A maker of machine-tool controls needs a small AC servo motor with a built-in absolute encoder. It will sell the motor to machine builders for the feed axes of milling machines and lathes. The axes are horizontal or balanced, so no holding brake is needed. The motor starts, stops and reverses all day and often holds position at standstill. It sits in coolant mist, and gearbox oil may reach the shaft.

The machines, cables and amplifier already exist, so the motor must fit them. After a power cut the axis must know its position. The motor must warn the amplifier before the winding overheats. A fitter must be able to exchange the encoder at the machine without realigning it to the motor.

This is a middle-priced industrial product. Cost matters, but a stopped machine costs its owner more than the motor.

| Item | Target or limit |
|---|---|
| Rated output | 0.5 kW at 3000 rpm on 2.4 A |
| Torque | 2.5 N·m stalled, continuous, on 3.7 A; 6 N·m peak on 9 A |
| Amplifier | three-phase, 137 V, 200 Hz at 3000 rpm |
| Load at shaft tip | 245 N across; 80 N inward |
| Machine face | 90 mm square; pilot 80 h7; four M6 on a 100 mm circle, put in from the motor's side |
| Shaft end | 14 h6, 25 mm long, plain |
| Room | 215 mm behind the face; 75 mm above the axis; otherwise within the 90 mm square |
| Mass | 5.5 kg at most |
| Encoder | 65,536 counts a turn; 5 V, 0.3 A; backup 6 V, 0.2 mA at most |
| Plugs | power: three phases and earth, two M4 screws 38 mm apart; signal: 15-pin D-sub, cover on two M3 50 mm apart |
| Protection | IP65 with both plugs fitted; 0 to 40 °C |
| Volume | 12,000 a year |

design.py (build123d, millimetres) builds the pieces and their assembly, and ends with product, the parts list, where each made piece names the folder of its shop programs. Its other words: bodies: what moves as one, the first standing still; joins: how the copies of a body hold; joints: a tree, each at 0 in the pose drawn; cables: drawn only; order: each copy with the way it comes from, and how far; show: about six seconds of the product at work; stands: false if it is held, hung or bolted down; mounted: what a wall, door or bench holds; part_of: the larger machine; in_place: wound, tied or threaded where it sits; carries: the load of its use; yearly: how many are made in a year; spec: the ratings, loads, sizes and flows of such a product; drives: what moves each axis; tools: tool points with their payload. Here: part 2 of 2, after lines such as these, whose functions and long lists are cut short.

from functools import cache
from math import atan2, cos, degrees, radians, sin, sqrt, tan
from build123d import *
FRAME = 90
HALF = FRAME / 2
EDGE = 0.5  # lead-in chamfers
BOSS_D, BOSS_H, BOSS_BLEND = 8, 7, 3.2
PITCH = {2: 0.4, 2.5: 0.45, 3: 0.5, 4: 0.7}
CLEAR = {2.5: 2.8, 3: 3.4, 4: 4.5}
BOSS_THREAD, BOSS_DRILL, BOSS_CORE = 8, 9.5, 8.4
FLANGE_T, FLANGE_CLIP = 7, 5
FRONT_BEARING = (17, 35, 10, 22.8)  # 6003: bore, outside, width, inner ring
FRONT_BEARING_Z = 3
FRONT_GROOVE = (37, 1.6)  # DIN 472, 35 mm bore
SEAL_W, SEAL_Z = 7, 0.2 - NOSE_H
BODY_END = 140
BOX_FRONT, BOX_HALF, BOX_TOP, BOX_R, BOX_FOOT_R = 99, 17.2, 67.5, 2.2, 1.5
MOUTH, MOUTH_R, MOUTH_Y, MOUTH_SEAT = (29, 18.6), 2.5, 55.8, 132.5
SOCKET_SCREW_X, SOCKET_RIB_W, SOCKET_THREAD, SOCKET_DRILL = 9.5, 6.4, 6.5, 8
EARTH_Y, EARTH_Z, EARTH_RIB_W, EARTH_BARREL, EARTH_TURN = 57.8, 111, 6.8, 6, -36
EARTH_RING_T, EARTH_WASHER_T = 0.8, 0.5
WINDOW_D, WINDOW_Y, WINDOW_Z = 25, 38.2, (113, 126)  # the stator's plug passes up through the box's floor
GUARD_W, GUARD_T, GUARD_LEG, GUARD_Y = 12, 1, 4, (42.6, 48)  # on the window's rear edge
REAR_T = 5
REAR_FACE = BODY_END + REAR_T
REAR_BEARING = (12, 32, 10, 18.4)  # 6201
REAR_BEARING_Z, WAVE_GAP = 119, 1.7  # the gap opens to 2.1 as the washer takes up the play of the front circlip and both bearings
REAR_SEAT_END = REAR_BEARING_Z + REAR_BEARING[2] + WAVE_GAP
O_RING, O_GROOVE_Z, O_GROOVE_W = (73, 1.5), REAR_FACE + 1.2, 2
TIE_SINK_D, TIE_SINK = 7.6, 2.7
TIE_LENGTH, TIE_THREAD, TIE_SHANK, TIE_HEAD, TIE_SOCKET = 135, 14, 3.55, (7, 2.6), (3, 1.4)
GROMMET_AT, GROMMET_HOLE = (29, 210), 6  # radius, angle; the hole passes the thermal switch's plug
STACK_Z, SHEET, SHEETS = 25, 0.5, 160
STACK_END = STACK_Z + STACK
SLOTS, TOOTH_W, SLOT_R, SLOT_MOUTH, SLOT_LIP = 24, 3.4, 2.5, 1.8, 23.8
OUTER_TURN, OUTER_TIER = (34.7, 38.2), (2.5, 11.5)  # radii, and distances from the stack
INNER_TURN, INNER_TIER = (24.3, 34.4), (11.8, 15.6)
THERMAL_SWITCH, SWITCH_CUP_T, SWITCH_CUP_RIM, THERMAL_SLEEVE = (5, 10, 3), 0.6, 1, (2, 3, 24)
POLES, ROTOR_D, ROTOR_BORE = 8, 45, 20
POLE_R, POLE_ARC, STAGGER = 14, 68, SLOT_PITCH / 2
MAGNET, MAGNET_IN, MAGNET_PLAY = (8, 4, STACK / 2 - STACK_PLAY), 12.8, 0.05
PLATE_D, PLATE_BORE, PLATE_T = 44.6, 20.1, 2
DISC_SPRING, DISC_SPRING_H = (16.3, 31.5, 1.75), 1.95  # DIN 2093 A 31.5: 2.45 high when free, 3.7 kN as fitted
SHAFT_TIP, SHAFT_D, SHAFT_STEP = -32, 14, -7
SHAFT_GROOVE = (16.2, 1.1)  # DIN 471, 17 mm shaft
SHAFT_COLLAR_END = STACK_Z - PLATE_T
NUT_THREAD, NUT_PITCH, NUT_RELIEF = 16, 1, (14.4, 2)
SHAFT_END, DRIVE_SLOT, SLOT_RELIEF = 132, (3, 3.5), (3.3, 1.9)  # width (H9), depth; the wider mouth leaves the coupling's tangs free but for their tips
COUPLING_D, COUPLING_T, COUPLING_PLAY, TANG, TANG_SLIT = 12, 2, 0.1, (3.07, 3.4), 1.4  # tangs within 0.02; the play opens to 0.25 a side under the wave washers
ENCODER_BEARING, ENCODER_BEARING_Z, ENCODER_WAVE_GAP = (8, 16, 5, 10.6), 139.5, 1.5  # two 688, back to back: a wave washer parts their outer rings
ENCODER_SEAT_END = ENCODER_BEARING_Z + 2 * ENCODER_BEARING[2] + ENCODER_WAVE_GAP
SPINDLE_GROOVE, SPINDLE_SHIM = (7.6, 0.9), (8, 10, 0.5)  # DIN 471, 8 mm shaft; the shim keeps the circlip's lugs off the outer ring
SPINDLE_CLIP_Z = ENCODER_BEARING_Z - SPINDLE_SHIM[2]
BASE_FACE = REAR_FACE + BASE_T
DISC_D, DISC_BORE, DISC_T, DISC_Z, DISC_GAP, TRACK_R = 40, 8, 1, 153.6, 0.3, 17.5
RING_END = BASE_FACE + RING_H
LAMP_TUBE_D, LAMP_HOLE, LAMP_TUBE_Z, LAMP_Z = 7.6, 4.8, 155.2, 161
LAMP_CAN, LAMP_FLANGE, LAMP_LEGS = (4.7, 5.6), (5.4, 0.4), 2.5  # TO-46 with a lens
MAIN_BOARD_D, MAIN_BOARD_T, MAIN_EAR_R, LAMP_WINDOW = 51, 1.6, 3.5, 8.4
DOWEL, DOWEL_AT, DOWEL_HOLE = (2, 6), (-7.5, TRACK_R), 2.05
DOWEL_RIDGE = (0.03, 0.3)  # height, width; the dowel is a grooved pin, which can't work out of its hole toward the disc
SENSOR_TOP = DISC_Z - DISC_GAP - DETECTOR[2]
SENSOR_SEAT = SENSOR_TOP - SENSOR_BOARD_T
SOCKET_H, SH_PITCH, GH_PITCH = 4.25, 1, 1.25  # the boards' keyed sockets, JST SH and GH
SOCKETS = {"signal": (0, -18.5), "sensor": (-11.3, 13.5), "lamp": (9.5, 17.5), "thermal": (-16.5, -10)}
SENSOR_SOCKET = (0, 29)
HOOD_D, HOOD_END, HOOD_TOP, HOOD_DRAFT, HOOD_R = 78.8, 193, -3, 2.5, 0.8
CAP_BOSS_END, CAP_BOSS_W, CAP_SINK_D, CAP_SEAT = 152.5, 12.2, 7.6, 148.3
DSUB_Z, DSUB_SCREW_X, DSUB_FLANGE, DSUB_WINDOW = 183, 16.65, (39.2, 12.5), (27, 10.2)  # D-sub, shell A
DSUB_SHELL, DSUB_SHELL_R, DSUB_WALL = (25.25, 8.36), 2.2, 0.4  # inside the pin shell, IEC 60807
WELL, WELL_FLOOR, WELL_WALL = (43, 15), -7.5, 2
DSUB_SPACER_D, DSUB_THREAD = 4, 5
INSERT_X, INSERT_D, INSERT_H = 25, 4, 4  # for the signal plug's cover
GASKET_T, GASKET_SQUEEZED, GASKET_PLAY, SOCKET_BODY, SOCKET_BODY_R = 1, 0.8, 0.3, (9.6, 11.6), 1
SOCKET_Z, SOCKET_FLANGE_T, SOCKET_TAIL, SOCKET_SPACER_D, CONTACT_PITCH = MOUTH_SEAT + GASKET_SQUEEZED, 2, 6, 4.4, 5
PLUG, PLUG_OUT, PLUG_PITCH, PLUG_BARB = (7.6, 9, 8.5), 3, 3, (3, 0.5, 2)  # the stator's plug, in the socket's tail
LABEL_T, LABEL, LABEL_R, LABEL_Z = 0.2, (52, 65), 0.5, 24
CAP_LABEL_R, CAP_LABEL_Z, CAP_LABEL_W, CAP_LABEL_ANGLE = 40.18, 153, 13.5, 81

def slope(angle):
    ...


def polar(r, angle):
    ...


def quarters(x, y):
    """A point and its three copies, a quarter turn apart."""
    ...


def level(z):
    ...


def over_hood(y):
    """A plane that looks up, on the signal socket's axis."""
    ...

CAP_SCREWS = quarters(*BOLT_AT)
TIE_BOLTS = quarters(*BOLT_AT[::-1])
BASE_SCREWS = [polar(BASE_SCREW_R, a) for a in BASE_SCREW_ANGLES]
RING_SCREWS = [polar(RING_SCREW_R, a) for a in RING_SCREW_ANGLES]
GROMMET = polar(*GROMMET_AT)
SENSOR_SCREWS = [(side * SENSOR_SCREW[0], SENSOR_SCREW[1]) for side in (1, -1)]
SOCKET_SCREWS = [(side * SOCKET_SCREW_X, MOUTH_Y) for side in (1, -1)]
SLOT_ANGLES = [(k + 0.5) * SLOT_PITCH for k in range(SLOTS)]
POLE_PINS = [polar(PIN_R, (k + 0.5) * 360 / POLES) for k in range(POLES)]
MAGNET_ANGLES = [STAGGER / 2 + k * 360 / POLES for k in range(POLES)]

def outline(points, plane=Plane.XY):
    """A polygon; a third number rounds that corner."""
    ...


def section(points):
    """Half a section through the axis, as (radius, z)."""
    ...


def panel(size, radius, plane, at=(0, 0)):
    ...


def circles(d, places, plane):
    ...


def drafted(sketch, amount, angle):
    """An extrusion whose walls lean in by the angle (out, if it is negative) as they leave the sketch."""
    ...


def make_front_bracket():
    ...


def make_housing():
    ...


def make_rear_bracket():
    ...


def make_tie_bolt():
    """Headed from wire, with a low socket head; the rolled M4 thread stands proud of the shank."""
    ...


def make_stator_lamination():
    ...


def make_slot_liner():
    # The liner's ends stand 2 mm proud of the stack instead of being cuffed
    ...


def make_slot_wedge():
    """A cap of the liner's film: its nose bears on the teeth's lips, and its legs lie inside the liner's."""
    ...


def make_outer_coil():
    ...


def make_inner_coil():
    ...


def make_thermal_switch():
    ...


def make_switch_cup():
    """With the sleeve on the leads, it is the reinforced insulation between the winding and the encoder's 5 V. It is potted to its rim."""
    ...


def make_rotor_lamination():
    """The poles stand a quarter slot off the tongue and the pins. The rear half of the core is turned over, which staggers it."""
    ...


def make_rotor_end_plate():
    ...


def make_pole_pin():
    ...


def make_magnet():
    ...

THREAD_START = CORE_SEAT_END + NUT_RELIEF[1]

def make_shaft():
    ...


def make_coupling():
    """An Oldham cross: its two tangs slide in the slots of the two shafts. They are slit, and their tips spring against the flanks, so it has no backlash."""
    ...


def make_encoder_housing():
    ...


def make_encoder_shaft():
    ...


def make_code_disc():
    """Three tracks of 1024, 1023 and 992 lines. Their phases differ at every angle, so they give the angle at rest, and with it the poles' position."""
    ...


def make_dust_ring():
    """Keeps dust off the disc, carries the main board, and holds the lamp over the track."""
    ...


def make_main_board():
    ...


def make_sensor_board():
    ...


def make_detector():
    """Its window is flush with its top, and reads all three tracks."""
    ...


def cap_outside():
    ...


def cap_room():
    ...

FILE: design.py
@cache
def cap_well():
    """The well, window and holes in the hood's flat."""
    top = HOOD_TOP + 0.5
    with BuildPart() as part:
        add(drafted(panel(WELL, 1.5, over_hood(top)), WELL_FLOOR - top, 1))
        add(drafted(panel(DSUB_WINDOW, 2, over_hood(WELL_FLOOR)), -WELL_WALL - 0.5, 1))
        extrude(circles(CLEAR[3], [(DSUB_SCREW_X, 0), (-DSUB_SCREW_X, 0)], over_hood(WELL_FLOOR)), -WELL_WALL - 0.5)
        extrude(circles(INSERT_D, [(INSERT_X, 0), (-INSERT_X, 0)], over_hood(top)), HOOD_TOP - INSERT_H - 0.3 - top)
    return part.part


def make_cap():
    with BuildPart() as part:
        add(cap_outside())
        add(cap_room(), mode=Mode.SUBTRACT)
        add(cap_well(), mode=Mode.SUBTRACT)
        add(drafted(circles(CAP_SINK_D, CAP_SCREWS, level(CAP_SEAT)), CAP_BOSS_END - CAP_SEAT, -1), mode=Mode.SUBTRACT)
        add(drafted(circles(CLEAR[4], CAP_SCREWS, level(REAR_FACE)), CAP_SEAT - REAR_FACE, -1), mode=Mode.SUBTRACT)
    return part.part


# Gasket and labels, cut from sheet

GASKET = tuple(size - 2 * GASKET_PLAY for size in MOUTH)
GASKET_WINDOW, GASKET_HOLE = tuple(size + 0.2 for size in SOCKET_BODY), SOCKET_SPACER_D + 0.1


def make_box_gasket():
    with BuildPart() as part:
        with BuildSketch():
            RectangleRounded(*GASKET, MOUTH_R)
            RectangleRounded(*GASKET_WINDOW, SOCKET_BODY_R, mode=Mode.SUBTRACT)
            with GridLocations(2 * SOCKET_SCREW_X, 0, 2, 1):
                Circle(GASKET_HOLE / 2, mode=Mode.SUBTRACT)
        extrude(amount=GASKET_T)
    return part.part


def make_rating_label():
    with BuildPart() as part:
        extrude(panel(LABEL, LABEL_R, Plane.XY), LABEL_T)
    return part.part


def make_cap_label():
    # A cylinder, where the film follows the drum's draft
    with BuildPart() as part:
        with BuildSketch():
            with BuildLine():
                inner, outer = (CenterArc((0, 0), r, 0, CAP_LABEL_ANGLE) for r in (CAP_LABEL_R, CAP_LABEL_R + LABEL_T))
                for end in (0, 1):
                    Line(inner @ end, outer @ end)
            make_face()
        extrude(amount=CAP_LABEL_W)
    return part.part


# Bought parts

def make_ring(bore, outside, width, edge=0.0):
    with BuildPart() as part:
        extrude(circles(outside, [(0, 0)], Plane.XY), width)
        if edge:
            chamfer(part.edges().filter_by(GeomType.CIRCLE), edge)
        extrude(circles(bore, [(0, 0)], Plane.XY), width, mode=Mode.SUBTRACT)
    return part.part


def raceway(bearing, play):
    """The band that a deep-groove bearing's balls sweep."""
    ball = bearing[2] / 4
    with BuildPart() as part:
        with Locations((0, 0, bearing[2] / 2)):
            Torus(bearing[3] / 2 + 0.84 * ball, ball - play)
    return part.part


def make_inner_ring(bearing):
    with BuildPart() as part:
        add(make_ring(bearing[0], bearing[3], bearing[2]))
        add(raceway(bearing, 0), mode=Mode.SUBTRACT)
    return part.part


def make_outer_ring(bearing):
    """With its balls and shields as one ring"""
    with BuildPart() as part:
        add(raceway(bearing, 0.03))
        extrude(circles(bearing[3] + 1, [(0, 0)], Plane.XY), bearing[2], mode=Mode.INTERSECT)
        add(make_ring(bearing[3] + 0.4, bearing[1], bearing[2], 0.3))
    return part.part


def make_circlip(seat, width, thickness, lug):
    """An open ring with two eyes; width and lug are the standard's b and a. They point outward on a shaft, and inward (negative) in a bore."""
    with BuildPart() as part:
        with BuildSketch():
            eyes = [polar(seat / 2 + lug / 2 + width / 20, 90 + side * 46 * abs(lug) / (seat / 2 + lug / 2)) for side in (1, -1)]
            Circle(max(seat / 2, seat / 2 + width))
            Circle(min(seat / 2, seat / 2 + width), mode=Mode.SUBTRACT)
            Polygon((0, 0), *[(2 * x, 2 * y) for x, y in eyes], align=None, mode=Mode.SUBTRACT)
            with Locations(*eyes):
                Circle(abs(lug) / 2)
                Circle(abs(lug) / 5, mode=Mode.SUBTRACT)
        extrude(amount=thickness)
    return part.part


def make_oil_seal():
    """DIN 3760 A 17 x 35 x 7, its open side and garter spring toward the machine."""
    outer, lip = FRONT_BEARING[1] / 2, FRONT_BEARING[0] / 2 - 0.15
    with BuildPart() as part:
        revolve(section([(outer, 0), (outer, SEAL_W - EDGE), (outer - EDGE, SEAL_W), (lip + 0.9, SEAL_W), (lip + 0.9, 4), (lip, 2.2), (lip + 0.9, 1), (lip + 2.4, 1, 0.4),
                         (lip + 2.4, SEAL_W - 1.8, 1), (outer - 1.8, SEAL_W - 1.8, 0.6), (outer - 1.8, 0)]))
        with Locations((0, 0, 2.5)):
            Torus(lip + 2.6, 0.8)
    return part.part


def make_wave_washer(bore, outside, thickness, gap):
    """Three waves. They stand higher when free, and are drawn only 0.15 into what they press on each side"""
    height = gap + 0.3
    with BuildPart() as part:
        rims = [Edge.make_spline([Vector(*polar(d / 2, a), (height - thickness) / 2 * (1 + cos(radians(3 * a))) - 0.15) for a in range(0, 360, 10)], periodic=True) for d in (bore, outside)]
        add(Solid.extrude(Face.make_surface_from_curves(*rims), (0, 0, thickness)))
    return part.part


def make_disc_spring():
    """Keeps the core clamped when its varnish settles."""
    inner, outer, thickness = DISC_SPRING[0] / 2, DISC_SPRING[1] / 2, DISC_SPRING[2]
    with BuildPart() as part:
        revolve(section([(outer, 0), (outer, thickness), (inner, DISC_SPRING_H), (inner, DISC_SPRING_H - thickness)]))
    return part.part


def make_o_ring():
    with BuildPart() as part:
        Torus((O_RING[0] + O_RING[1]) / 2, O_RING[1] / 2)
    return part.part


def make_grommet():
    """Slit along one side: it is laid round the sleeve once the plug is through the bracket."""
    neck, flange, bore = GROMMET_HOLE / 2, GROMMET_HOLE / 2 + 1, THERMAL_SLEEVE[1] / 2
    with BuildPart() as part:
        revolve(section([(bore, -1), (flange - 0.5, -1), (flange, 0), (neck, 0), (neck, REAR_T), (flange, REAR_T), (flange, REAR_T + 1, 0.5), (bore, REAR_T + 1)]))
        Box(2 * flange, 0.1, 3 * REAR_T, align=(Align.MIN, Align.CENTER, Align.CENTER), mode=Mode.SUBTRACT)
    return part.part


def make_screw(size, length, head, height, recess):
    """A screw under z = 0; recess is a hexagon's width, or 0 for a pan head with a cross."""
    with BuildPart() as part:
        crown = 0.1 * size if recess and height == size else 0.55 * height
        revolve(section([(0, -length), (0.38 * size, -length), (size / 2, 0.12 * size - length), (size / 2, 0), (head / 2, 0), (head / 2, height, crown), (0, height)]))
        with BuildSketch(level(height)):
            if recess:
                RegularPolygon(recess / 2, 6, major_radius=False)
            else:
                Rectangle(size, size / 4)
                Rectangle(size / 4, size)
        extrude(amount=-0.55 * height, mode=Mode.SUBTRACT)
    return part.part


def make_rotor_nut():
    with BuildPart() as part:
        with BuildSketch():
            RegularPolygon(12, 6, major_radius=False)
        extrude(amount=8)
        revolve(section([(NUT_THREAD / 2, 0), (12, 0), (14, 1.6), (14, 6.4), (12, 8), (NUT_THREAD / 2, 8)]), mode=Mode.INTERSECT)
    return part.part


def make_insert():
    with BuildPart() as part:
        revolve(section([(1.5, 0), (INSERT_D / 2, 0), (INSERT_D / 2, -INSERT_H), (1.5, -INSERT_H)]))
    return part.part


def make_lamp():
    """A point source behind a lens. Its beam is parallel within 1 degree, and blurs the 0.107 lines by 0.01 across the gap."""
    (can, length), (flange, rim) = LAMP_CAN, LAMP_FLANGE
    with BuildPart() as part:
        revolve(section([(0, rim), (flange / 2, rim), (flange / 2, 0), (can / 2, 0), (can / 2, 1.2 - length), (can / 2 - 0.3, 1.2 - length), (can / 2 - 0.9, -length, 1.5), (0, -length)]))
        extrude(circles(0.45, [(1.27, 0), (-1.27, 0)], level(rim)), LAMP_LEGS)
    return part.part


def make_dowel():
    """DIN 1474: three grooves throw up ridges on the half that is driven in, and the plain half is the sensor board's pivot."""
    radius, middle, (height, width) = DOWEL[0] / 2, DOWEL[1] / 2, DOWEL_RIDGE
    with BuildPart() as part:
        extrude(circles(DOWEL[0], [(0, 0)], Plane.XY), DOWEL[1])
        chamfer(part.edges().filter_by(GeomType.CIRCLE), 0.2)
        # Only the ridges are drawn, a little lower than they are sold
        ridge = extrude(section([(radius / 2, 0.3), (radius - height, 0.3), (radius + height, middle), (radius / 2, middle)]), width / 2, both=True, mode=Mode.PRIVATE)
        with PolarLocations(0, 3):
            add(ridge)
    return part.part


def plug_outline(z, play=0.0):
    """One clipped corner keys it."""
    x, y = PLUG[0] / 2 + play, PLUG[1] / 2 + play
    return outline([(x, y), (-x, y), (-x, -y), (x - 1.2, -y), (x, 1.2 - y)], level(z))


def make_stator_plug():
    """Crimped on the stator's leads and the earth lead; its barb catches in the window of the socket's tail."""
    width, height, length = PLUG_BARB
    top, catch = PLUG[1] / 2, PLUG_OUT + 1.5
    with BuildPart() as part:
        extrude(plug_outline(0), PLUG[2])
        chamfer(part.edges().group_by(Axis.Z)[-1], 0.3)
        extrude(outline([(top, catch), (top + height, catch), (top, catch + length)], Plane.YZ), width / 2, both=True)
    return part.part


def make_power_socket():
    """Four pins in a shroud with a key, on a flange whose two spacers set the gasket's squeeze; its tail takes the stator's plug."""
    front = BODY_END - SOCKET_Z
    with BuildPart() as part:
        extrude(panel(GASKET, MOUTH_R, Plane.XY), SOCKET_FLANGE_T)
        extrude(panel(SOCKET_BODY, SOCKET_BODY_R, Plane.XY), -SOCKET_TAIL)
        extrude(plug_outline(-SOCKET_TAIL, 0.05), PLUG[2] - PLUG_OUT, mode=Mode.SUBTRACT)
        with Locations((0, SOCKET_BODY[1] / 2, 1.45 - SOCKET_TAIL)):
            Box(PLUG_BARB[0] + 0.4, 4, PLUG_BARB[2] + 0.4, align=(Align.CENTER, Align.CENTER, Align.MIN), mode=Mode.SUBTRACT)
        extrude(panel((12.6, 14.6), 1.5, Plane.XY), front)
        extrude(panel((10.2, 12.2), 0.8, level(front)), 1 - front, mode=Mode.SUBTRACT)
        extrude(panel((1.6, 2.4), 0.4, level(1), (0, 5.8)), front - 1.5)
        extrude(circles(1.6, quarters(CONTACT_PITCH / 2, CONTACT_PITCH / 2), level(1)), front - 2)
        ears = [(x, 0) for x, y in SOCKET_SCREWS]
        extrude(circles(SOCKET_SPACER_D, ears, Plane.XY), -GASKET_SQUEEZED)
        extrude(circles(CLEAR[3], ears, Plane.XY), SOCKET_FLANGE_T, both=True, mode=Mode.SUBTRACT)
    return part.part


def make_edge_guard():
    """A channel over the window's rear edge, round which the phase leads slide when the socket is drawn out."""
    (low, high), edge = GUARD_Y, WINDOW_Z[1]
    with BuildPart() as part:
        channel = [(low, edge + GUARD_LEG), (low, edge), (high, edge), (high, edge + GUARD_LEG), (high + GUARD_T, edge + GUARD_LEG),
                   (high + GUARD_T, edge - GUARD_T, GUARD_T), (low - GUARD_T, edge - GUARD_T, GUARD_T), (low - GUARD_T, edge + GUARD_LEG)]
        extrude(outline(channel, Plane.YZ), GUARD_W / 2, both=True)
    return part.part


def make_earth_terminal():
    """A ring terminal with its barrel at right angles."""
    with BuildPart() as part:
        extrude(circles(7.5, [(0, 0)], Plane.XY), EARTH_RING_T)
        extrude(panel((3.2, 4), 0.5, Plane.XY, (0, 2 - EARTH_BARREL)), EARTH_RING_T)
        extrude(circles(3, [(0, -EARTH_BARREL)], Plane.XY), 5)
        extrude(circles(4.3, [(0, 0)], Plane.XY), EARTH_RING_T, mode=Mode.SUBTRACT)
    return part.part


def d_shape(grow, z):
    """The inside of the pin shell, grown all round; its sides lean by 10 degrees."""
    half, height, radius = DSUB_SHELL[0] / 2 + grow, DSUB_SHELL[1] + 2 * grow, DSUB_SHELL_R + grow
    wide = half - radius + radius / slope(40)
    narrow = wide - height * slope(10)
    return outline([(wide, height / 2, radius), (-wide, height / 2, radius), (-narrow, -height / 2, radius), (narrow, -height / 2, radius)], level(z))


def make_signal_socket():
    """A sealed 15-pin D-sub. Its two blind nuts stand proud of the flange and set the gasket's squeeze."""
    ears = [(DSUB_SCREW_X, 0), (-DSUB_SCREW_X, 0)]
    with BuildPart() as part:
        extrude(panel(DSUB_FLANGE, 1, Plane.XY), -1)
        extrude(d_shape(DSUB_WALL, 0), 6)
        extrude(d_shape(0, 6), -5.5, mode=Mode.SUBTRACT)
        extrude(circles(1, [(2.77 * (k - 3.5), 1.42) for k in range(8)] + [(2.77 * (k - 3), -1.42) for k in range(7)], level(0.5)), 5)
        extrude(d_shape(2 * DSUB_WALL, -1), -4)
        extrude(circles(5.4, ears, level(-1)), 0.8 - DSUB_THREAD)
        extrude(circles(DSUB_SPACER_D, ears, Plane.XY), GASKET_SQUEEZED)
        extrude(circles(3, ears, level(GASKET_SQUEEZED)), -DSUB_THREAD, mode=Mode.SUBTRACT)
    return part.part


def make_signal_gasket():
    with BuildPart() as part:
        extrude(panel(DSUB_FLANGE, 1, Plane.XY), GASKET_T)
        extrude(d_shape(DSUB_WALL + 0.1, 0), GASKET_T, mode=Mode.SUBTRACT)
        extrude(circles(DSUB_SPACER_D, [(DSUB_SCREW_X, 0), (-DSUB_SCREW_X, 0)], Plane.XY), GASKET_T, mode=Mode.SUBTRACT)
    return part.part


# The motor lies on its side, its shaft toward -x.

MOTOR = Plane((0, 0, HALF), x_dir=(0, 1, 0), z_dir=(1, 0, 0)).location
DSUB_Y = WELL_FLOOR - WELL_WALL - 0.1 - GASKET_SQUEEZED
SWITCH_Z = STACK_END + INNER_TIER[1] + SWITCH_CUP_T
SWITCH_TOP = SWITCH_Z + THERMAL_SWITCH[2]
PLUG_Z = SOCKET_Z - SOCKET_TAIL - PLUG_OUT
BOARD_TOP = RING_END + MAIN_BOARD_T
MAGNET_ROWS = [(STACK_Z, a) for a in MAGNET_ANGLES] + [(STACK_END - MAGNET[2], a - STAGGER) for a in MAGNET_ANGLES]


def at(z, x=0.0, y=0.0, turn=0.0):
    return MOTOR * Location((x, y, z), (0, 0, turn))


def upright(x, y, z):
    return at(z, x, y) * Rot(-90, 0, 0)


def rotor_sheet(k):
    return at(STACK_Z + k * SHEET) if k < SHEETS / 2 else at(STACK_Z + (k + 1) * SHEET) * Rot(0, 180, 0)


if __name__ == "__main__":
    stator_lamination, rotor_lamination = make_stator_lamination(), make_rotor_lamination()
    liner, wedge, outer_coil, inner_coil = make_slot_liner(), make_slot_wedge(), make_outer_coil(), make_inner_coil()
    magnet, pole_pin, end_plate, insert = make_magnet(), make_pole_pin(), make_rotor_end_plate(), make_insert()
    small_inner, small_outer = make_inner_ring(ENCODER_BEARING), make_outer_ring(ENCODER_BEARING)
    tie_bolt, cap_screw, base_screw = make_tie_bolt(), make_screw(4, 10, 7, 4, 3), make_screw(3, 8, 5.5, 3, 2.5)
    socket_screw, short_screw = make_screw(3, 8, 5.6, 2.4, 0), make_screw(3, 6, 5.6, 2.4, 0)
    board_screw, sensor_screw = make_screw(2.5, 12, 5, 2.1, 0), make_screw(2, 5, 4, 1.6, 0)
    small_bearings = (ENCODER_BEARING_Z, ENCODER_SEAT_END - ENCODER_BEARING[2])
    assembly = Compound(children=[
        MOTOR * make_housing(),  # Housing-1
        MOTOR * make_front_bracket(),  # Front bracket-1
        MOTOR * make_rear_bracket(),  # Rear bracket-1
        *[at(REAR_FACE - TIE_SINK, *p) * tie_bolt for p in TIE_BOLTS],  # Tie bolt
        *[at(STACK_Z + k * SHEET) * stator_lamination for k in range(SHEETS)],  # Stator lamination
        *[at(STACK_Z, turn=a) * liner for a in SLOT_ANGLES],  # Slot liner
        *[at(STACK_Z, turn=a) * wedge for a in SLOT_ANGLES],  # Slot wedge
        *[at(STACK_Z, turn=a) * outer_coil for a in range(0, 360, 60)],  # Outer coil
        *[at(STACK_Z, turn=a) * inner_coil for a in range(30, 360, 60)],  # Inner coil
        at(SWITCH_Z - SWITCH_CUP_T, *GROMMET, GROMMET_AT[1]) * make_switch_cup(),  # Switch cup-1
        at(SWITCH_Z, *GROMMET, GROMMET_AT[1]) * make_thermal_switch(),  # Thermal switch-1
        at(SWITCH_TOP, *GROMMET) * make_ring(*THERMAL_SLEEVE),  # Lead sleeve-1
        MOTOR * make_shaft(),  # Shaft-1
        *[at(z) * end_plate for z in (SHAFT_COLLAR_END, STACK_END)],  # Rotor end plate
        *[rotor_sheet(k) * rotor_lamination for k in range(SHEETS)],  # Rotor lamination
        *[at(z, *polar(MAGNET_IN + MAGNET[0] / 2, a), a) * magnet for z, a in MAGNET_ROWS],  # Magnet
        *[at(SHAFT_COLLAR_END, *p) * pole_pin for p in POLE_PINS],  # Pole pin
        at(STACK_END + PLATE_T) * make_disc_spring(),  # Disc spring-1
        at(STACK_END + PLATE_T + DISC_SPRING_H) * make_rotor_nut(),  # Rotor nut-1
        at(FRONT_BEARING_Z) * make_inner_ring(FRONT_BEARING),  # Front bearing inner ring-1
        at(FRONT_BEARING_Z) * make_outer_ring(FRONT_BEARING),  # Front bearing outer ring-1
        at(FRONT_BEARING_Z - 1.5) * make_circlip(FRONT_GROOVE[0], -3.4, 1.5, -5.4),  # Front bore circlip-1
        at(FRONT_BEARING_Z - 1) * make_circlip(SHAFT_GROOVE[0], 2.3, 1, 3.8),  # Front shaft circlip-1
        at(SEAL_Z) * make_oil_seal(),  # Oil seal-1
        at(REAR_BEARING_Z) * make_inner_ring(REAR_BEARING),  # Rear bearing inner ring-1
        at(REAR_BEARING_Z) * make_outer_ring(REAR_BEARING),  # Rear bearing outer ring-1
        at(REAR_SEAT_END - WAVE_GAP) * make_wave_washer(24.2, 31.6, 0.5, WAVE_GAP),  # Wave washer-1
        at(BODY_END, *GROMMET) * make_grommet(),  # Grommet-1
        at(O_GROOVE_Z + O_GROOVE_W / 2) * make_o_ring(),  # Cap seal-1
        at(EARTH_Z, 0, EARTH_Y, EARTH_TURN) * make_earth_terminal(),  # Earth terminal-1
        at(EARTH_Z + EARTH_RING_T, 0, EARTH_Y) * make_ring(4.3, 8, EARTH_WASHER_T),  # Earth washer-1
        at(EARTH_Z + EARTH_RING_T + EARTH_WASHER_T, 0, EARTH_Y) * make_screw(4, 6, 8, 3.1, 0),  # Earth screw-1
        MOTOR * make_edge_guard(),  # Edge guard-1
        at(PLUG_Z, 0, MOUTH_Y) * make_stator_plug(),  # Stator plug-1
        at(MOUTH_SEAT, 0, MOUTH_Y) * make_box_gasket(),  # Box gasket-1
        at(SOCKET_Z, 0, MOUTH_Y) * make_power_socket(),  # Power socket-1
        *[at(SOCKET_Z + SOCKET_FLANGE_T, *p) * socket_screw for p in SOCKET_SCREWS],  # Power socket screw
        at(SHAFT_END + COUPLING_PLAY) * make_coupling(),  # Coupling-1
        MOTOR * make_encoder_housing(),  # Encoder housing-1
        *[at(BASE_FACE, *p) * base_screw for p in BASE_SCREWS],  # Encoder screw
        *[at(z) * small_inner for z in small_bearings],  # Encoder bearing inner ring
        *[at(z) * small_outer for z in small_bearings],  # Encoder bearing outer ring
        at(ENCODER_BEARING_Z + ENCODER_BEARING[2]) * make_wave_washer(12.8, 15.8, 0.2, ENCODER_WAVE_GAP),  # Encoder wave washer-1
        at(SPINDLE_CLIP_Z) * make_ring(*SPINDLE_SHIM),  # Encoder shim-1
        at(SPINDLE_CLIP_Z - 0.8) * make_circlip(SPINDLE_GROOVE[0], 1.5, 0.8, 3.2),  # Encoder shaft circlip-1
        MOTOR * make_encoder_shaft(),  # Encoder shaft-1
        at(DISC_Z) * make_code_disc(),  # Code disc-1
        at(REAR_FACE + 0.5, *DOWEL_AT) * make_dowel(),  # Sensor dowel-1
        at(SENSOR_SEAT) * make_sensor_board(),  # Sensor board-1
        at(SENSOR_TOP, 0, TRACK_R) * make_detector(),  # Detector-1
        *[at(SENSOR_TOP, *p) * sensor_screw for p in SENSOR_SCREWS],  # Sensor board screw
        MOTOR * make_dust_ring(),  # Dust ring-1
        at(LAMP_Z, 0, TRACK_R) * make_lamp(),  # Lamp-1
        at(RING_END) * make_main_board(),  # Main board-1
        *[at(BOARD_TOP, *p) * board_screw for p in RING_SCREWS],  # Main board screw
        MOTOR * make_cap(),  # Cap-1
        *[at(CAP_SEAT, *p) * cap_screw for p in CAP_SCREWS],  # Cap screw
        *[upright(x, HOOD_TOP - 0.15, DSUB_Z) * insert for x in (INSERT_X, -INSERT_X)],  # Cover insert
        upright(0, DSUB_Y, DSUB_Z) * make_signal_gasket(),  # Signal gasket-1
        upright(0, DSUB_Y, DSUB_Z) * make_signal_socket(),  # Signal socket-1
        *[upright(x, WELL_FLOOR, DSUB_Z) * short_screw for x in (DSUB_SCREW_X, -DSUB_SCREW_X)],  # Signal socket screw
        upright(0, HALF - 0.04, LABEL_Z + LABEL[1] / 2) * make_rating_label(),  # Rating label-1
        at(CAP_LABEL_Z, turn=90 - CAP_LABEL_ANGLE / 2) * make_cap_label(),  # Cap label-1
    ])


def copies(piece, count):
    return [f"{piece}-{k + 1}" for k in range(count)]


def world(x, y, z):
    return [z, x, HALF + y]


def lead(d, colour, *way):
    """A lead through points (x, y, z, direction), given about the motor's axis."""
    return {"d": d, "finish": f"{colour} plastic", "through": [["frame", world(x, y, z), [dz, dx, dy]] for x, y, z, (dx, dy, dz) in way]}


def beside(place, shift):
    return place[0] + shift, place[1]


def row(cores, pitch):
    return [(k - (cores - 1) / 2) * pitch for k in range(cores)]


def arch(start, z, socket, rise):
    """The points of a lead that leaves start rearward and bends over into a socket on the main board."""
    way = (Vector(socket) - Vector(start)).normalized()
    over = [(p.X, p.Y, z + rise, tuple(way)) for p in (Vector(start) + way * rise, Vector(socket) - way * rise)]
    return [(*start, z, BACKWARD), *over, *[(*socket, down, FORWARD) for down in dict.fromkeys((z, PLUGGED))]]


def service_loop(x):
    """The points of a signal core: it is folded in the hood, so that the cap comes 20 mm back and 30 mm up before it is unplugged."""
    fold, low, high = 5.4, -30.5, -21.3
    points = [(x, DSUB_Y - 5, DSUB_Z, DOWN)]
    for k, (y, before, after) in enumerate(((low, DOWN, UP), (high, UP, DOWN), (low, DOWN, UP))):
        z = DSUB_Z - k * fold
        points += [(x, y, z, before), (x, y + before[1] * fold / 2, z - fold / 2, FORWARD), (x, y, z - fold, after)]
    z, (x0, y) = points[-1][2], SOCKETS["signal"]
    return [*points, (x, y - fold / 2, z, UP), (x0 + x, y, z - fold / 2, FORWARD), (x0 + x, y, PLUGGED, FORWARD)]


def round_the_axis(r, angle, z, way, rise=0.0):
    """A point of a lead that runs round the motor's axis, anticlockwise if way is +1."""
    return (*polar(r, angle), z, (*polar(1, angle + 90 * way), rise))


def phase_lead(colour, cavity, drop, r, turn, end):
    """From the plug down through the window, then round a loop behind the end turns to its coil. The loop lets the plug come 30 mm out of the box."""
    (x, y), (end_r, end_angle, end_z), way = cavity, end, 1 if turn > 90 else -1
    far, bend, near = 132.5, 4.8, 122.9
    start = degrees(atan2(r, x))
    step = way * degrees(bend / r)
    return lead(1.4, colour, (x, y, PLUG_Z, FORWARD), (x, y - drop, PLUG_Z - drop, DOWN), (x, r + bend, PLUG_Z - drop, DOWN), (x, r, PLUG_Z - drop + bend, BACKWARD),
                (x, r, far - bend, BACKWARD), round_the_axis(r, start + step, far, way), round_the_axis(r, turn, far, way), (*polar(r, turn + step), far - bend, FORWARD),
                round_the_axis(r, turn, near, -way), (*polar(end_r, end_angle), end_z, (*polar(1, end_angle - 90 * way), -0.8)))


def link(angle, span, height):
    """The sleeved wire from the rear end turn of the coil at that angle to the coil span degrees on."""
    def end_turn(a):
        radii, tier = (INNER_TURN, INNER_TIER) if a % 60 else (OUTER_TURN, OUTER_TIER)
        return sum(radii) / 2, STACK_END + tier[1]

    margin = span / 6 if span > 30 else 2
    (r0, z0), (r1, z1), first, last = end_turn(angle), end_turn(angle + span), angle + margin, angle + span - margin
    lean = degrees(atan2(r1 - r0, radians(last - first) * (r0 + r1) / 2))
    over = [(*polar(r0 + (r1 - r0) * t, a := first + (last - first) * t), STACK_END + height, (*polar(1, a + 90 - lean), 0)) for t in ((0.2, 0.5, 0.8) if span > 30 else (0.32, 0.68))]
    return lead(1.1, "#d9c79a", (*polar(r0, first), z0, BACKWARD), *over, (*polar(r1, last), z1, FORWARD))


def put(*names, way=1, travel=30):
    """A step of assembly along the axis: from behind (+1) or from the front (-1)."""
    return {"put": list(names), "from": [way, 0, 0], "travel": travel}


def joined(how, first, others):
    return [[other, first, how] for other in others]


STATOR_SHEETS, ROTOR_SHEETS = copies("Stator lamination", SHEETS), copies("Rotor lamination", SHEETS)
LINERS, WEDGES, MAGNETS, PINS = copies("Slot liner", SLOTS), copies("Slot wedge", SLOTS), copies("Magnet", 2 * POLES), copies("Pole pin", POLES)

OUTER_COILS, INNER_COILS = copies("Outer coil", SLOTS // 4), copies("Inner coil", SLOTS // 4)
FORWARD, BACKWARD, UP, DOWN = (0, 0, -1), (0, 0, 1), (0, 1, 0), (0, -1, 0)
CONTACT, PLUGGED = PLUG_PITCH / 2, BOARD_TOP + SOCKET_H
FRONT_SHEETS, REAR_SHEETS = ROTOR_SHEETS[:SHEETS // 2], ROTOR_SHEETS[SHEETS // 2:]
BARREL = Vector(0, EARTH_Y) + Vector(0, -EARTH_BARREL).rotate(Axis.Z, EARTH_TURN)
WIRE = {"bought": "enamelled copper wire 2 x 0.53, class F, 35 turns, 3.7 A", "material": "copper", "finish": "copper", "grams": 38}
STEEL = {"material": "spring steel", "finish": "blackened steel", "flexible": True}


def female(size, x, y, top, depth):
    return {"male": False, "d": size, "pitch": PITCH[size], "from": [x, y, top], "to": [x, y, top - depth]}


product = {
    "name": "AC servo motor with absolute encoder, 0.5 kW, 3000 rpm",
    "yearly": 12000,
    "pieces": {
        "Housing": {"folder": "housing", "material": "aluminium A380", "finish": "black paint"},
        # The flange's rim is left bare like its machined face
        "Front bracket": {"folder": "front_bracket", "material": "aluminium A380", "finish": "aluminium",
                          "threads": [female(4, x, y, FLANGE_T + BOSS_H, BOSS_THREAD) for x, y in TIE_BOLTS]},
        "Rear bracket": {"folder": "rear_bracket", "material": "aluminium A380", "finish": "black paint"},
        "Tie bolt": {"folder": "tie_bolt", "material": "bolt steel 23MnB4", "finish": "zinc steel",
                     "threads": [{"male": True, "d": 4, "pitch": PITCH[4], "from": [0, 0, -TIE_LENGTH], "to": [0, 0, TIE_THREAD - TIE_LENGTH]}]},
        "Stator lamination": {"folder": "stator_lamination", "material": "electrical steel M400-50A", "finish": "steel"},
        "Slot liner": {"folder": "slot_liner", "material": "PET", "finish": "white plastic"},  # a class F laminate of polyester film and fleece
        "Slot wedge": {"folder": "slot_wedge", "material": "PET", "finish": "white plastic"},
        "Shaft": {"folder": "shaft", "material": "steel C45", "finish": "steel",
                  "threads": [{"male": True, "d": NUT_THREAD, "pitch": NUT_PITCH, "from": [0, 0, REAR_BEARING_Z], "to": [0, 0, THREAD_START]}]},
        "Rotor lamination": {"folder": "rotor_lamination", "material": "electrical steel M400-50A", "finish": "steel"},
        "Rotor end plate": {"folder": "rotor_end_plate", "material": "stainless steel 304", "finish": "stainless steel"},
        "Pole pin": {"folder": "pole_pin", "material": "stainless steel 304", "finish": "stainless steel"},
        "Coupling": {"folder": "coupling", "material": "PPS-GF40", "finish": "black plastic"},
        "Encoder housing": {"folder": "encoder_housing", "material": "aluminium A380", "finish": "aluminium"},
        "Encoder shaft": {"folder": "encoder_shaft", "material": "stainless steel 303", "finish": "stainless steel"},
        "Dust ring": {"folder": "dust_ring", "material": "PC", "finish": "black plastic"},
        "Main board": {"folder": "main_board", "material": "FR4", "finish": "green plastic"},
        "Sensor board": {"folder": "sensor_board", "material": "FR4", "finish": "green plastic"},
        "Cap": {"folder": "cap", "material": "PBT-GF30", "finish": "#e01f2d plastic"},
        "Box gasket": {"folder": "box_gasket", "material": "rubber NBR", "finish": "black rubber"},
        "Rating label": {"folder": "rating_label", "material": "PET", "finish": "#f7ee0a plastic"},
        "Cap label": {"folder": "cap_label", "material": "PET", "finish": "#f7ee0a plastic"},
        "Outer coil": WIRE,
        "Inner coil": WIRE,
        "Thermal switch": {"bought": "thermal switch 140 C, normally closed, 250 V 1 A, gold contacts, PTFE leads", "material": "PBT-GF30", "finish": "white plastic", "grams": 1},
        "Switch cup": {"bought": "insulating cup for a thermal switch, PPS 0.6, tested at 4 kV", "material": "PPS-GF40", "finish": "#8a5a2b plastic"},
        "Lead sleeve": {"bought": "wound polyester insulating tube 2 x 0.5, class F, 4 kV", "material": "PET", "finish": "white plastic"},
        "Magnet": {"bought": "NdFeB block magnet N42SH 39.5 x 8 x 4", "material": "steel", "finish": "nickel", "grams": 9.5},
        "Disc spring": {"bought": "disc spring DIN 2093 A 31.5 x 16.3 x 1.75", "material": "spring steel", "finish": "blackened steel"},
        "Rotor nut": {"bought": "ISO4035 M16x1"},
        "Front bearing inner ring": {"bought": "BEARING 6003"},
        "Front bearing outer ring": {"bought": "BEARING 6003"},
        "Rear bearing inner ring": {"bought": "BEARING 6201"},
        "Rear bearing outer ring": {"bought": "BEARING 6201"},
        "Encoder bearing inner ring": {"bought": "BEARING 688"},
        "Encoder bearing outer ring": {"bought": "BEARING 688"},
        "Front bore circlip": {"bought": "circlip DIN 472 35 x 1.5", **STEEL},
        "Front shaft circlip": {"bought": "circlip DIN 471 17 x 1", **STEEL},
        "Encoder shaft circlip": {"bought": "circlip DIN 471 8 x 0.8", **STEEL},
        "Encoder shim": {"bought": "inner ring shim 8 x 10 x 0.5", "material": "stainless steel 304", "finish": "stainless steel"},
        "Encoder wave washer": {"bought": "bearing preload wave spring washer for a 16 bore, 12.8 x 0.2, 2.3 free, 14 N at 1.5", **STEEL},
        # It holds the front bearing on its circlip against the rated 80 N of thrust and the rotor's 13 N.
        "Wave washer": {"bought": "bearing preload wave spring washer for a 32 bore, 24.2 x 0.5, 3.5 free, 140 N at 2", **STEEL},
        "Oil seal": {"bought": "radial shaft seal DIN 3760 A 17 x 35 x 7 NBR", "material": "rubber NBR", "finish": "black rubber", "grams": 8},
        "Cap seal": {"bought": "ORING 73x1.5", "material": "rubber NBR"},
        "Grommet": {"bought": "split grommet for a 6 hole in a 5 mm wall, bore 3", "material": "rubber NBR", "finish": "black rubber"},
        "Code disc": {"bought": "glass code disc 40 x 8 x 1, nonius tracks of 1024, 1023 and 992 lines", "material": "glass", "finish": "clear", "grams": 3},
        "Lamp": {"bought": "point-source infrared LED with collimating lens, TO-46, 20 mA", "material": "glass", "finish": "clear", "grams": 0.4},
        "Detector": {"bought": "phased photodiode array for three nonius tracks, sine and cosine of each, 3.3 V 10 mA", "material": "PC", "finish": "black plastic", "grams": 0.1},
        "Sensor dowel": {"bought": "half-length grooved pin DIN 1474 2 x 6, 2.1 over its ridges", "material": "steel", "finish": "steel"},
        "Power socket": {"bought": "keyed flange socket, 3 poles and earth, 250 V 15 A", "material": "PBT-GF30 V0", "finish": "black plastic", "grams": 6},
        "Stator plug": {"bought": "keyed crimp plug with latch, 4 poles, 250 V 10 A", "material": "PBT-GF30 V0", "finish": "white plastic", "grams": 1},
        "Earth terminal": {"bought": "angled ring terminal M4, 0.5 mm2", "material": "copper", "finish": "tin", "grams": 0.5},
        "Earth washer": {"bought": "serrated lock washer 4.3 x 8 x 0.5, captive on its screw", "material": "spring steel", "finish": "zinc steel"},
        "Edge guard": {"bought": "rubber edge channel for a 5.5 wall, 12 long", "material": "rubber EPDM", "finish": "black rubber"},
        "Signal socket": {"bought": "sealed D-sub 15 panel plug with blind M3 nuts, IP67, 3 A", "material": "steel", "finish": "nickel", "grams": 9,
                          "threads": [female(3, x, 0, GASKET_SQUEEZED, DSUB_THREAD) for x in (DSUB_SCREW_X, -DSUB_SCREW_X)]},
        "Signal gasket": {"bought": "D-sub 15 panel gasket 1.0 NBR", "material": "rubber NBR", "finish": "black rubber"},
        "Cover insert": {"bought": "INSERT M3x4"},
        # The screws have a locking patch on their threads, which isn't drawn
        "Cap screw": {"bought": "ISO4762 M4x10"},
        "Encoder screw": {"bought": "ISO4762 M3x8"},
        "Earth screw": {"bought": "ISO7045 M4x6"},
        "Power socket screw": {"bought": "ISO7045 M3x8"},
        "Signal socket screw": {"bought": "ISO7045 M3x6"},
        "Main board screw": {"bought": "ISO7045 M2.5x12"},
        "Sensor board screw": {"bought": "ISO7045 M2x5"},
    },
    "bodies": {
        "frame": ["Housing-1"],
        "rotor": ["Shaft-1", *ROTOR_SHEETS, *copies("Rotor end plate", 2), *MAGNETS, *PINS, "Disc spring-1", "Rotor nut-1", "Front bearing inner ring-1", "Rear bearing inner ring-1",
                  "Front shaft circlip-1", "Coupling-1", "Encoder shaft-1", *copies("Encoder bearing inner ring", 2), "Encoder shim-1", "Encoder shaft circlip-1", "Code disc-1"],
    },
    "joins": [
        # The sheets carry a bonding varnish. The stacks grip the housing and the shaft, and liners and magnets are bonded to them, over the whole length;
        # only the end sheets are named for it
        *[[a, b, "glue"] for sheets in (STATOR_SHEETS, FRONT_SHEETS, REAR_SHEETS) for a, b in zip(sheets, sheets[1:])],
        *joined("press", "Housing-1", STATOR_SHEETS[::SHEETS - 1]),
        ["Housing-1", STATOR_SHEETS[SHEETS // 2], "glue"],  # class F epoxy on the stack's back, cured by the housing's heat; it holds when the warm housing lets go
        *joined("press", "Shaft-1", [sheet for half in (FRONT_SHEETS, REAR_SHEETS) for sheet in (half[0], half[-1])]),
        *joined("glue", STATOR_SHEETS[0], LINERS),
        # Impregnating resin sets the coils, liners and wedges.
        *[[coil, lining[(4 * k + slot) % SLOTS], "glue"] for coils, slots in ((OUTER_COILS, (-2, 1)), (INNER_COILS, (0, 3)))
          for k, coil in enumerate(coils) for slot in slots for lining in (LINERS, WEDGES)],
        *joined("glue", "Switch cup-1", ["Inner coil-4", "Thermal switch-1"]),
        ["Lead sleeve-1", "Thermal switch-1", "glue"],
        # Liquid sealant closes both ends of the housing and the seats of the tie bolts' heads; the bolts bear the load.
        *joined("glue", "Housing-1", ["Front bracket-1", "Rear bracket-1"]),
        *joined("glue", "Rear bracket-1", copies("Tie bolt", 4)),
        *joined("glue", ROTOR_SHEETS[0], MAGNETS[:POLES]),
        *[[pin, plate, "glue"] for pin in PINS for plate in copies("Rotor end plate", 2)],
        *joined("glue", ROTOR_SHEETS[-1], MAGNETS[POLES:]),
        *joined("press", "Shaft-1", ["Front bearing inner ring-1", "Rear bearing inner ring-1"]),
        *joined("press", "Encoder shaft-1", copies("Encoder bearing inner ring", 2)),
        ["Rotor nut-1", "Shaft-1", "glue"],  # threadlocker
        ["Oil seal-1", "Front bracket-1", "press"],
        ["Edge guard-1", "Housing-1", "glue"],
        ["Stator plug-1", "Power socket-1", "snap"],
        ["Sensor dowel-1", "Encoder housing-1", "press"],
        *joined("glue", "Encoder housing-1", copies("Encoder bearing outer ring", 2)),
        ["Code disc-1", "Encoder shaft-1", "glue"],
        ["Detector-1", "Sensor board-1", "solder"],
        ["Lamp-1", "Dust ring-1", "glue"],
        *joined("press", "Cap-1", copies("Cover insert", 2)),  # knurled, and pressed in hot
        ["Rating label-1", "Housing-1", "glue"],
        ["Cap label-1", "Cap-1", "glue"],
    ],
    "joints": [{"name": "shaft", "type": "hinge", "on": "frame", "moves": "rotor", "at": world(0, 0, 0), "axis": [1, 0, 0]}],
    # 0.68 N m/A: 1.6 N m at 3000 rpm on 137 V and 2.4 A, 2.5 N m stalled on 3.7 A (81 W of copper loss), and 6 N m up to 2400 rpm on the amplifier's peak of 9 A
    "drives": [{"joint": "shaft", "by": ["Inner coil-1", "Magnet-1"], "rated": 1.6, "peak": 6, "speed": 18000, "brake": False}],
    "tools": [{"on": "Shaft-1", "at": world(0, 0, SHAFT_TIP), "payload_kg": 25}],
    # Power: the amplifier gives 3 x 137 V, 200 Hz, 2.4 A (9 A peak) to the power socket; from the stator's plug U, V and W (0.5 mm2, ETFE) go to the first coil of each phase,
    # links put four coils in series, and the last three meet in the star. The fourth pin earths the housing at a screw of its own.
    # Encoder: the amplifier gives 5 V, 0.3 A, and its battery 6 V, 0.2 mA, to the signal socket; eight cores take them, the request pair and the data pair
    # to the main board. The lamp (20 mA) has a switch on its 3.3 V rail; another feeds the sensor board (10 mA) and the thermal switch's input.
    # On the battery both close for 30 microseconds, 50 times a second at rest: 0.07 mA, beside 0.08 mA for the sleeping controller and the regulator.
    # The motor has no brake. Fuses, the current limit and the battery's protection lie in the amplifier, and the stop button opens its contactor.
    # The plugs on the boards' leads and the crimps at the coils aren't drawn
    "cables": [
        phase_lead("red", (CONTACT, MOUTH_Y - CONTACT), 4.8, 38.3, 32, (sum(OUTER_TURN) / 2, 46, STACK_END + OUTER_TIER[1])),
        phase_lead("black", (-CONTACT, MOUTH_Y - CONTACT), 4.8, 38.3, 124, (sum(OUTER_TURN) / 2, 106, STACK_END + OUTER_TIER[1])),
        phase_lead("white", (CONTACT, MOUTH_Y + CONTACT), 6.4, 36.6, 52, (sum(INNER_TURN) / 2 + 2, 74, STACK_END + INNER_TIER[1])),
        # The earth lead lies in a loop under the box's roof, so the plug hangs clear of the mouth while the earth screw is driven.
        lead(1.4, "#7fae2a", (-CONTACT, MOUTH_Y + CONTACT, PLUG_Z, FORWARD), (-0.3, 59.3, 119.2, (0.6, 0.6, -1)), (5.6, 61.6, 116.7, (1, 0.1, 0.1)), (10.4, 61.6, 121.6, BACKWARD),
             (5.6, 61.9, 126.3, (-1, 0, 0)), (-1, 61.6, 124.5, (-1, -0.35, -0.5)), (-4.3, 57.4, 121.5, (-0.1, -1, -0.5)), (BARREL.X, BARREL.Y, EARTH_Z + 5, (0.1, -0.3, -1))),
        *[link(angle, 90, 20.5 + 1.4 * (angle // 30 % 3)) for angle in range(60, 330, 30)],
        *[link(angle, 30, 20) for angle in (330, 360)],
        *[lead(0.8, "blue", (*beside(GROMMET, x), SWITCH_TOP, BACKWARD),
               *arch(beside(GROMMET, x), PLUGGED, beside(SOCKETS["thermal"], -x), 3.2 - x)) for x in row(2, SH_PITCH)],
        *[lead(0.6, "grey", (*beside(SENSOR_SOCKET, x), SENSOR_TOP + SOCKET_H, BACKWARD),
               *arch(beside(SENSOR_SOCKET, x), PLUGGED, beside(SOCKETS["sensor"], x), 3)) for x in row(8, SH_PITCH)],
        *[lead(0.6, colour, *arch((2.5 * x, TRACK_R), LAMP_Z + LAMP_FLANGE[1] + LAMP_LEGS, beside(SOCKETS["lamp"], -x), 2.5 - x)) for x, colour in zip(row(2, SH_PITCH), ("red", "black"))],
        *[lead(0.8, "grey", *service_loop(x)) for x in row(8, GH_PITCH)],
    ],
    "order": [
        {"group": "stator", "steps": [
            *[put(sheet, travel=5) for sheet in STATOR_SHEETS],
            put(*LINERS, travel=90),
            # The coils are wound on a form and drawn in through the slots' mouths, and the same tool pushes the wedges in with them
            put(*WEDGES, travel=90),
            {"put": OUTER_COILS, "in_place": "wound"},
            {"put": INNER_COILS, "in_place": "wound"},
            # The phase leads, with their plug, are joined to the coils on the bench, before the resin.
            put("Switch cup-1"),
            put("Thermal switch-1"),
            put("Lead sleeve-1")]},
        {"group": "front", "steps": [
            put("Front bracket-1"),
            put("Front bearing inner ring-1", "Front bearing outer ring-1", way=-1),
            put("Front bore circlip-1", way=-1)]},
        {"group": "front core", "steps": [*[put(sheet, travel=5) for sheet in FRONT_SHEETS], put(*MAGNETS[:POLES], travel=45)]},
        {"group": "rear core", "steps": [*[put(sheet, travel=5) for sheet in REAR_SHEETS], put(*MAGNETS[POLES:], travel=45)]},
        {"group": "rotor", "steps": [
            put("Shaft-1"),
            put("Rotor end plate-1", travel=115),
            put("@front core", travel=115),
            put("@rear core", travel=75),
            put(*PINS, travel=90),
            put("Rotor end plate-2"),
            put("Disc spring-1"),
            put("Rotor nut-1"),  # the rotor is then balanced to G2.5, with putty on its end plates
            # Both bearings are pressed on at the bench, by a sleeve on the inner ring.
            put("Rear bearing inner ring-1", "Rear bearing outer ring-1"),
            put("@front", way=-1, travel=55),
            put("Front shaft circlip-1", way=-1, travel=40),
            put("Oil seal-1", way=-1, travel=40)]},
        {"group": "rear", "steps": [
            put("Rear bracket-1"),
            put("Wave washer-1", way=-1),  # grease keeps it in its seat
            put("Cap seal-1")]},
        {"group": "sensor", "steps": [put("Sensor board-1"), put("Detector-1")]},
        {"group": "encoder", "steps": [
            put("Encoder housing-1"),
            put("Sensor dowel-1"),
            put("Encoder bearing inner ring-2", "Encoder bearing outer ring-2", way=-1),
            put("Encoder shaft-1"),
            put("Encoder wave washer-1", way=-1),
            put("Encoder bearing inner ring-1", "Encoder bearing outer ring-1", way=-1),
            put("Encoder shim-1", way=-1),
            put("Encoder shaft circlip-1", way=-1),
            put("@sensor"),
            # A fixture holds the spindle's slot square to the screw holes; the disc is centred on its pattern, turned to its zero mark, and bonded.
            put("Code disc-1"),
            put("Dust ring-1"),
            put("Lamp-1"),
            put("Main board-1"),
            put(*copies("Main board screw", 3)),
            # The sensor board is trimmed and locked, and the zero is stored against the slot. Keys tie that slot to the magnets and the frame to the winding,
            # so any encoder commutates any motor.
            put(*copies("Sensor board screw", 2))]},
        {"group": "earth", "steps": [put("Earth screw-1"), put("Earth washer-1", way=-1), put("Earth terminal-1", way=-1)]},
        {"group": "power", "steps": [put("Power socket-1"), put("Box gasket-1", way=-1), put("Stator plug-1", way=-1)]},
        {"group": "signal", "steps": [put("Signal socket-1"), {"put": ["Signal gasket-1"], "from": [0, 0, 1], "travel": 15}]},
        {"group": "cap", "steps": [
            put("Cap-1"),
            {"put": copies("Cover insert", 2), "from": [0, 0, 1], "travel": 50},
            {"put": ["@signal"], "path": [[0, 0, -7], [-55, 0, 0]]},
            {"put": copies("Signal socket screw", 2), "from": [0, 0, 1], "travel": 60}]},
        put("Housing-1"),
        put("@stator", travel=140),  # wetted with epoxy, into the hot housing, along the keyway, down to the shoulder
        {"put": ["Edge guard-1"], "path": [[-GUARD_LEG - 0.2, 0, 0], [0, 0, -12], [30, 0, 0]]},
        # The stator's plug is led up through the window and out of the mouth. The earth screw goes in on the driver's bit, with its washer and terminal.
        put("@earth", travel=45),
        # The socket, with its gasket on, is plugged in outside the box and pushed home.
        put("@power"),
        put(*copies("Power socket screw", 2)),
        # The rotor goes in between centres, the rear one on a mandrel through the stator, so the magnets can't pull it onto the teeth.
        put("@rotor", way=-1, travel=140),
        put("@rear"),  # over the upright sleeve of the thermal switch, plug first
        put("Grommet-1"),
        put(*copies("Tie bolt", 4), travel=150),
        put("Coupling-1"),  # its tangs are greased
        put("@encoder"),
        put(*copies("Encoder screw", 3)),
        # The cap comes off the same way at the machine: 20 back, clear of the lamp's legs, then 30 up. So far it stays within 215 behind the face and 75 above the axis; once unplugged, it leaves that room upward or to one side.
        {"put": ["@cap"], "path": [[20, 0, 0], [0, 0, 30]]},
        put(*copies("Cap screw", 4), travel=60),
        {"put": ["Rating label-1", "Cap label-1"], "from": [0, 0, 1], "travel": 40},
    ],
    "show": [
        {"move": {"shaft": 90}, "seconds": 0.8},
        {"move": {"shaft": 180}, "seconds": 0.8},
        {"move": {"shaft": 1260}, "seconds": 2.4, "steady": True},
        {"move": {"shaft": 0}, "seconds": 2},
    ],
    "carries": [{"on": ["Shaft-1"], "newtons": 245}],
    "stands": False,
    "mounted": ["Front bracket-1"],
    "part_of": "feed axis of a machine tool",
    "spec": {
        "grams": 4800,
        "size": [HOOD_END - SHAFT_TIP, FRAME, HALF + BOX_TOP],
        "mates": [["Front bracket-1", "PCD 100"]],
        "volts": 137, "watts": 560,
        "ip": 65,  # with both plugs fitted
        "loads": [{"on": "Shaft-1", "newtons": 245, "way": [0, 0, -1], "at": world(0, 0, SHAFT_TIP)},
                  {"on": "Shaft-1", "newtons": 80, "way": [1, 0, 0], "at": world(0, 0, SHAFT_TIP)},
                  {"joint": "shaft", "newton_metres": 6}],
    },
}
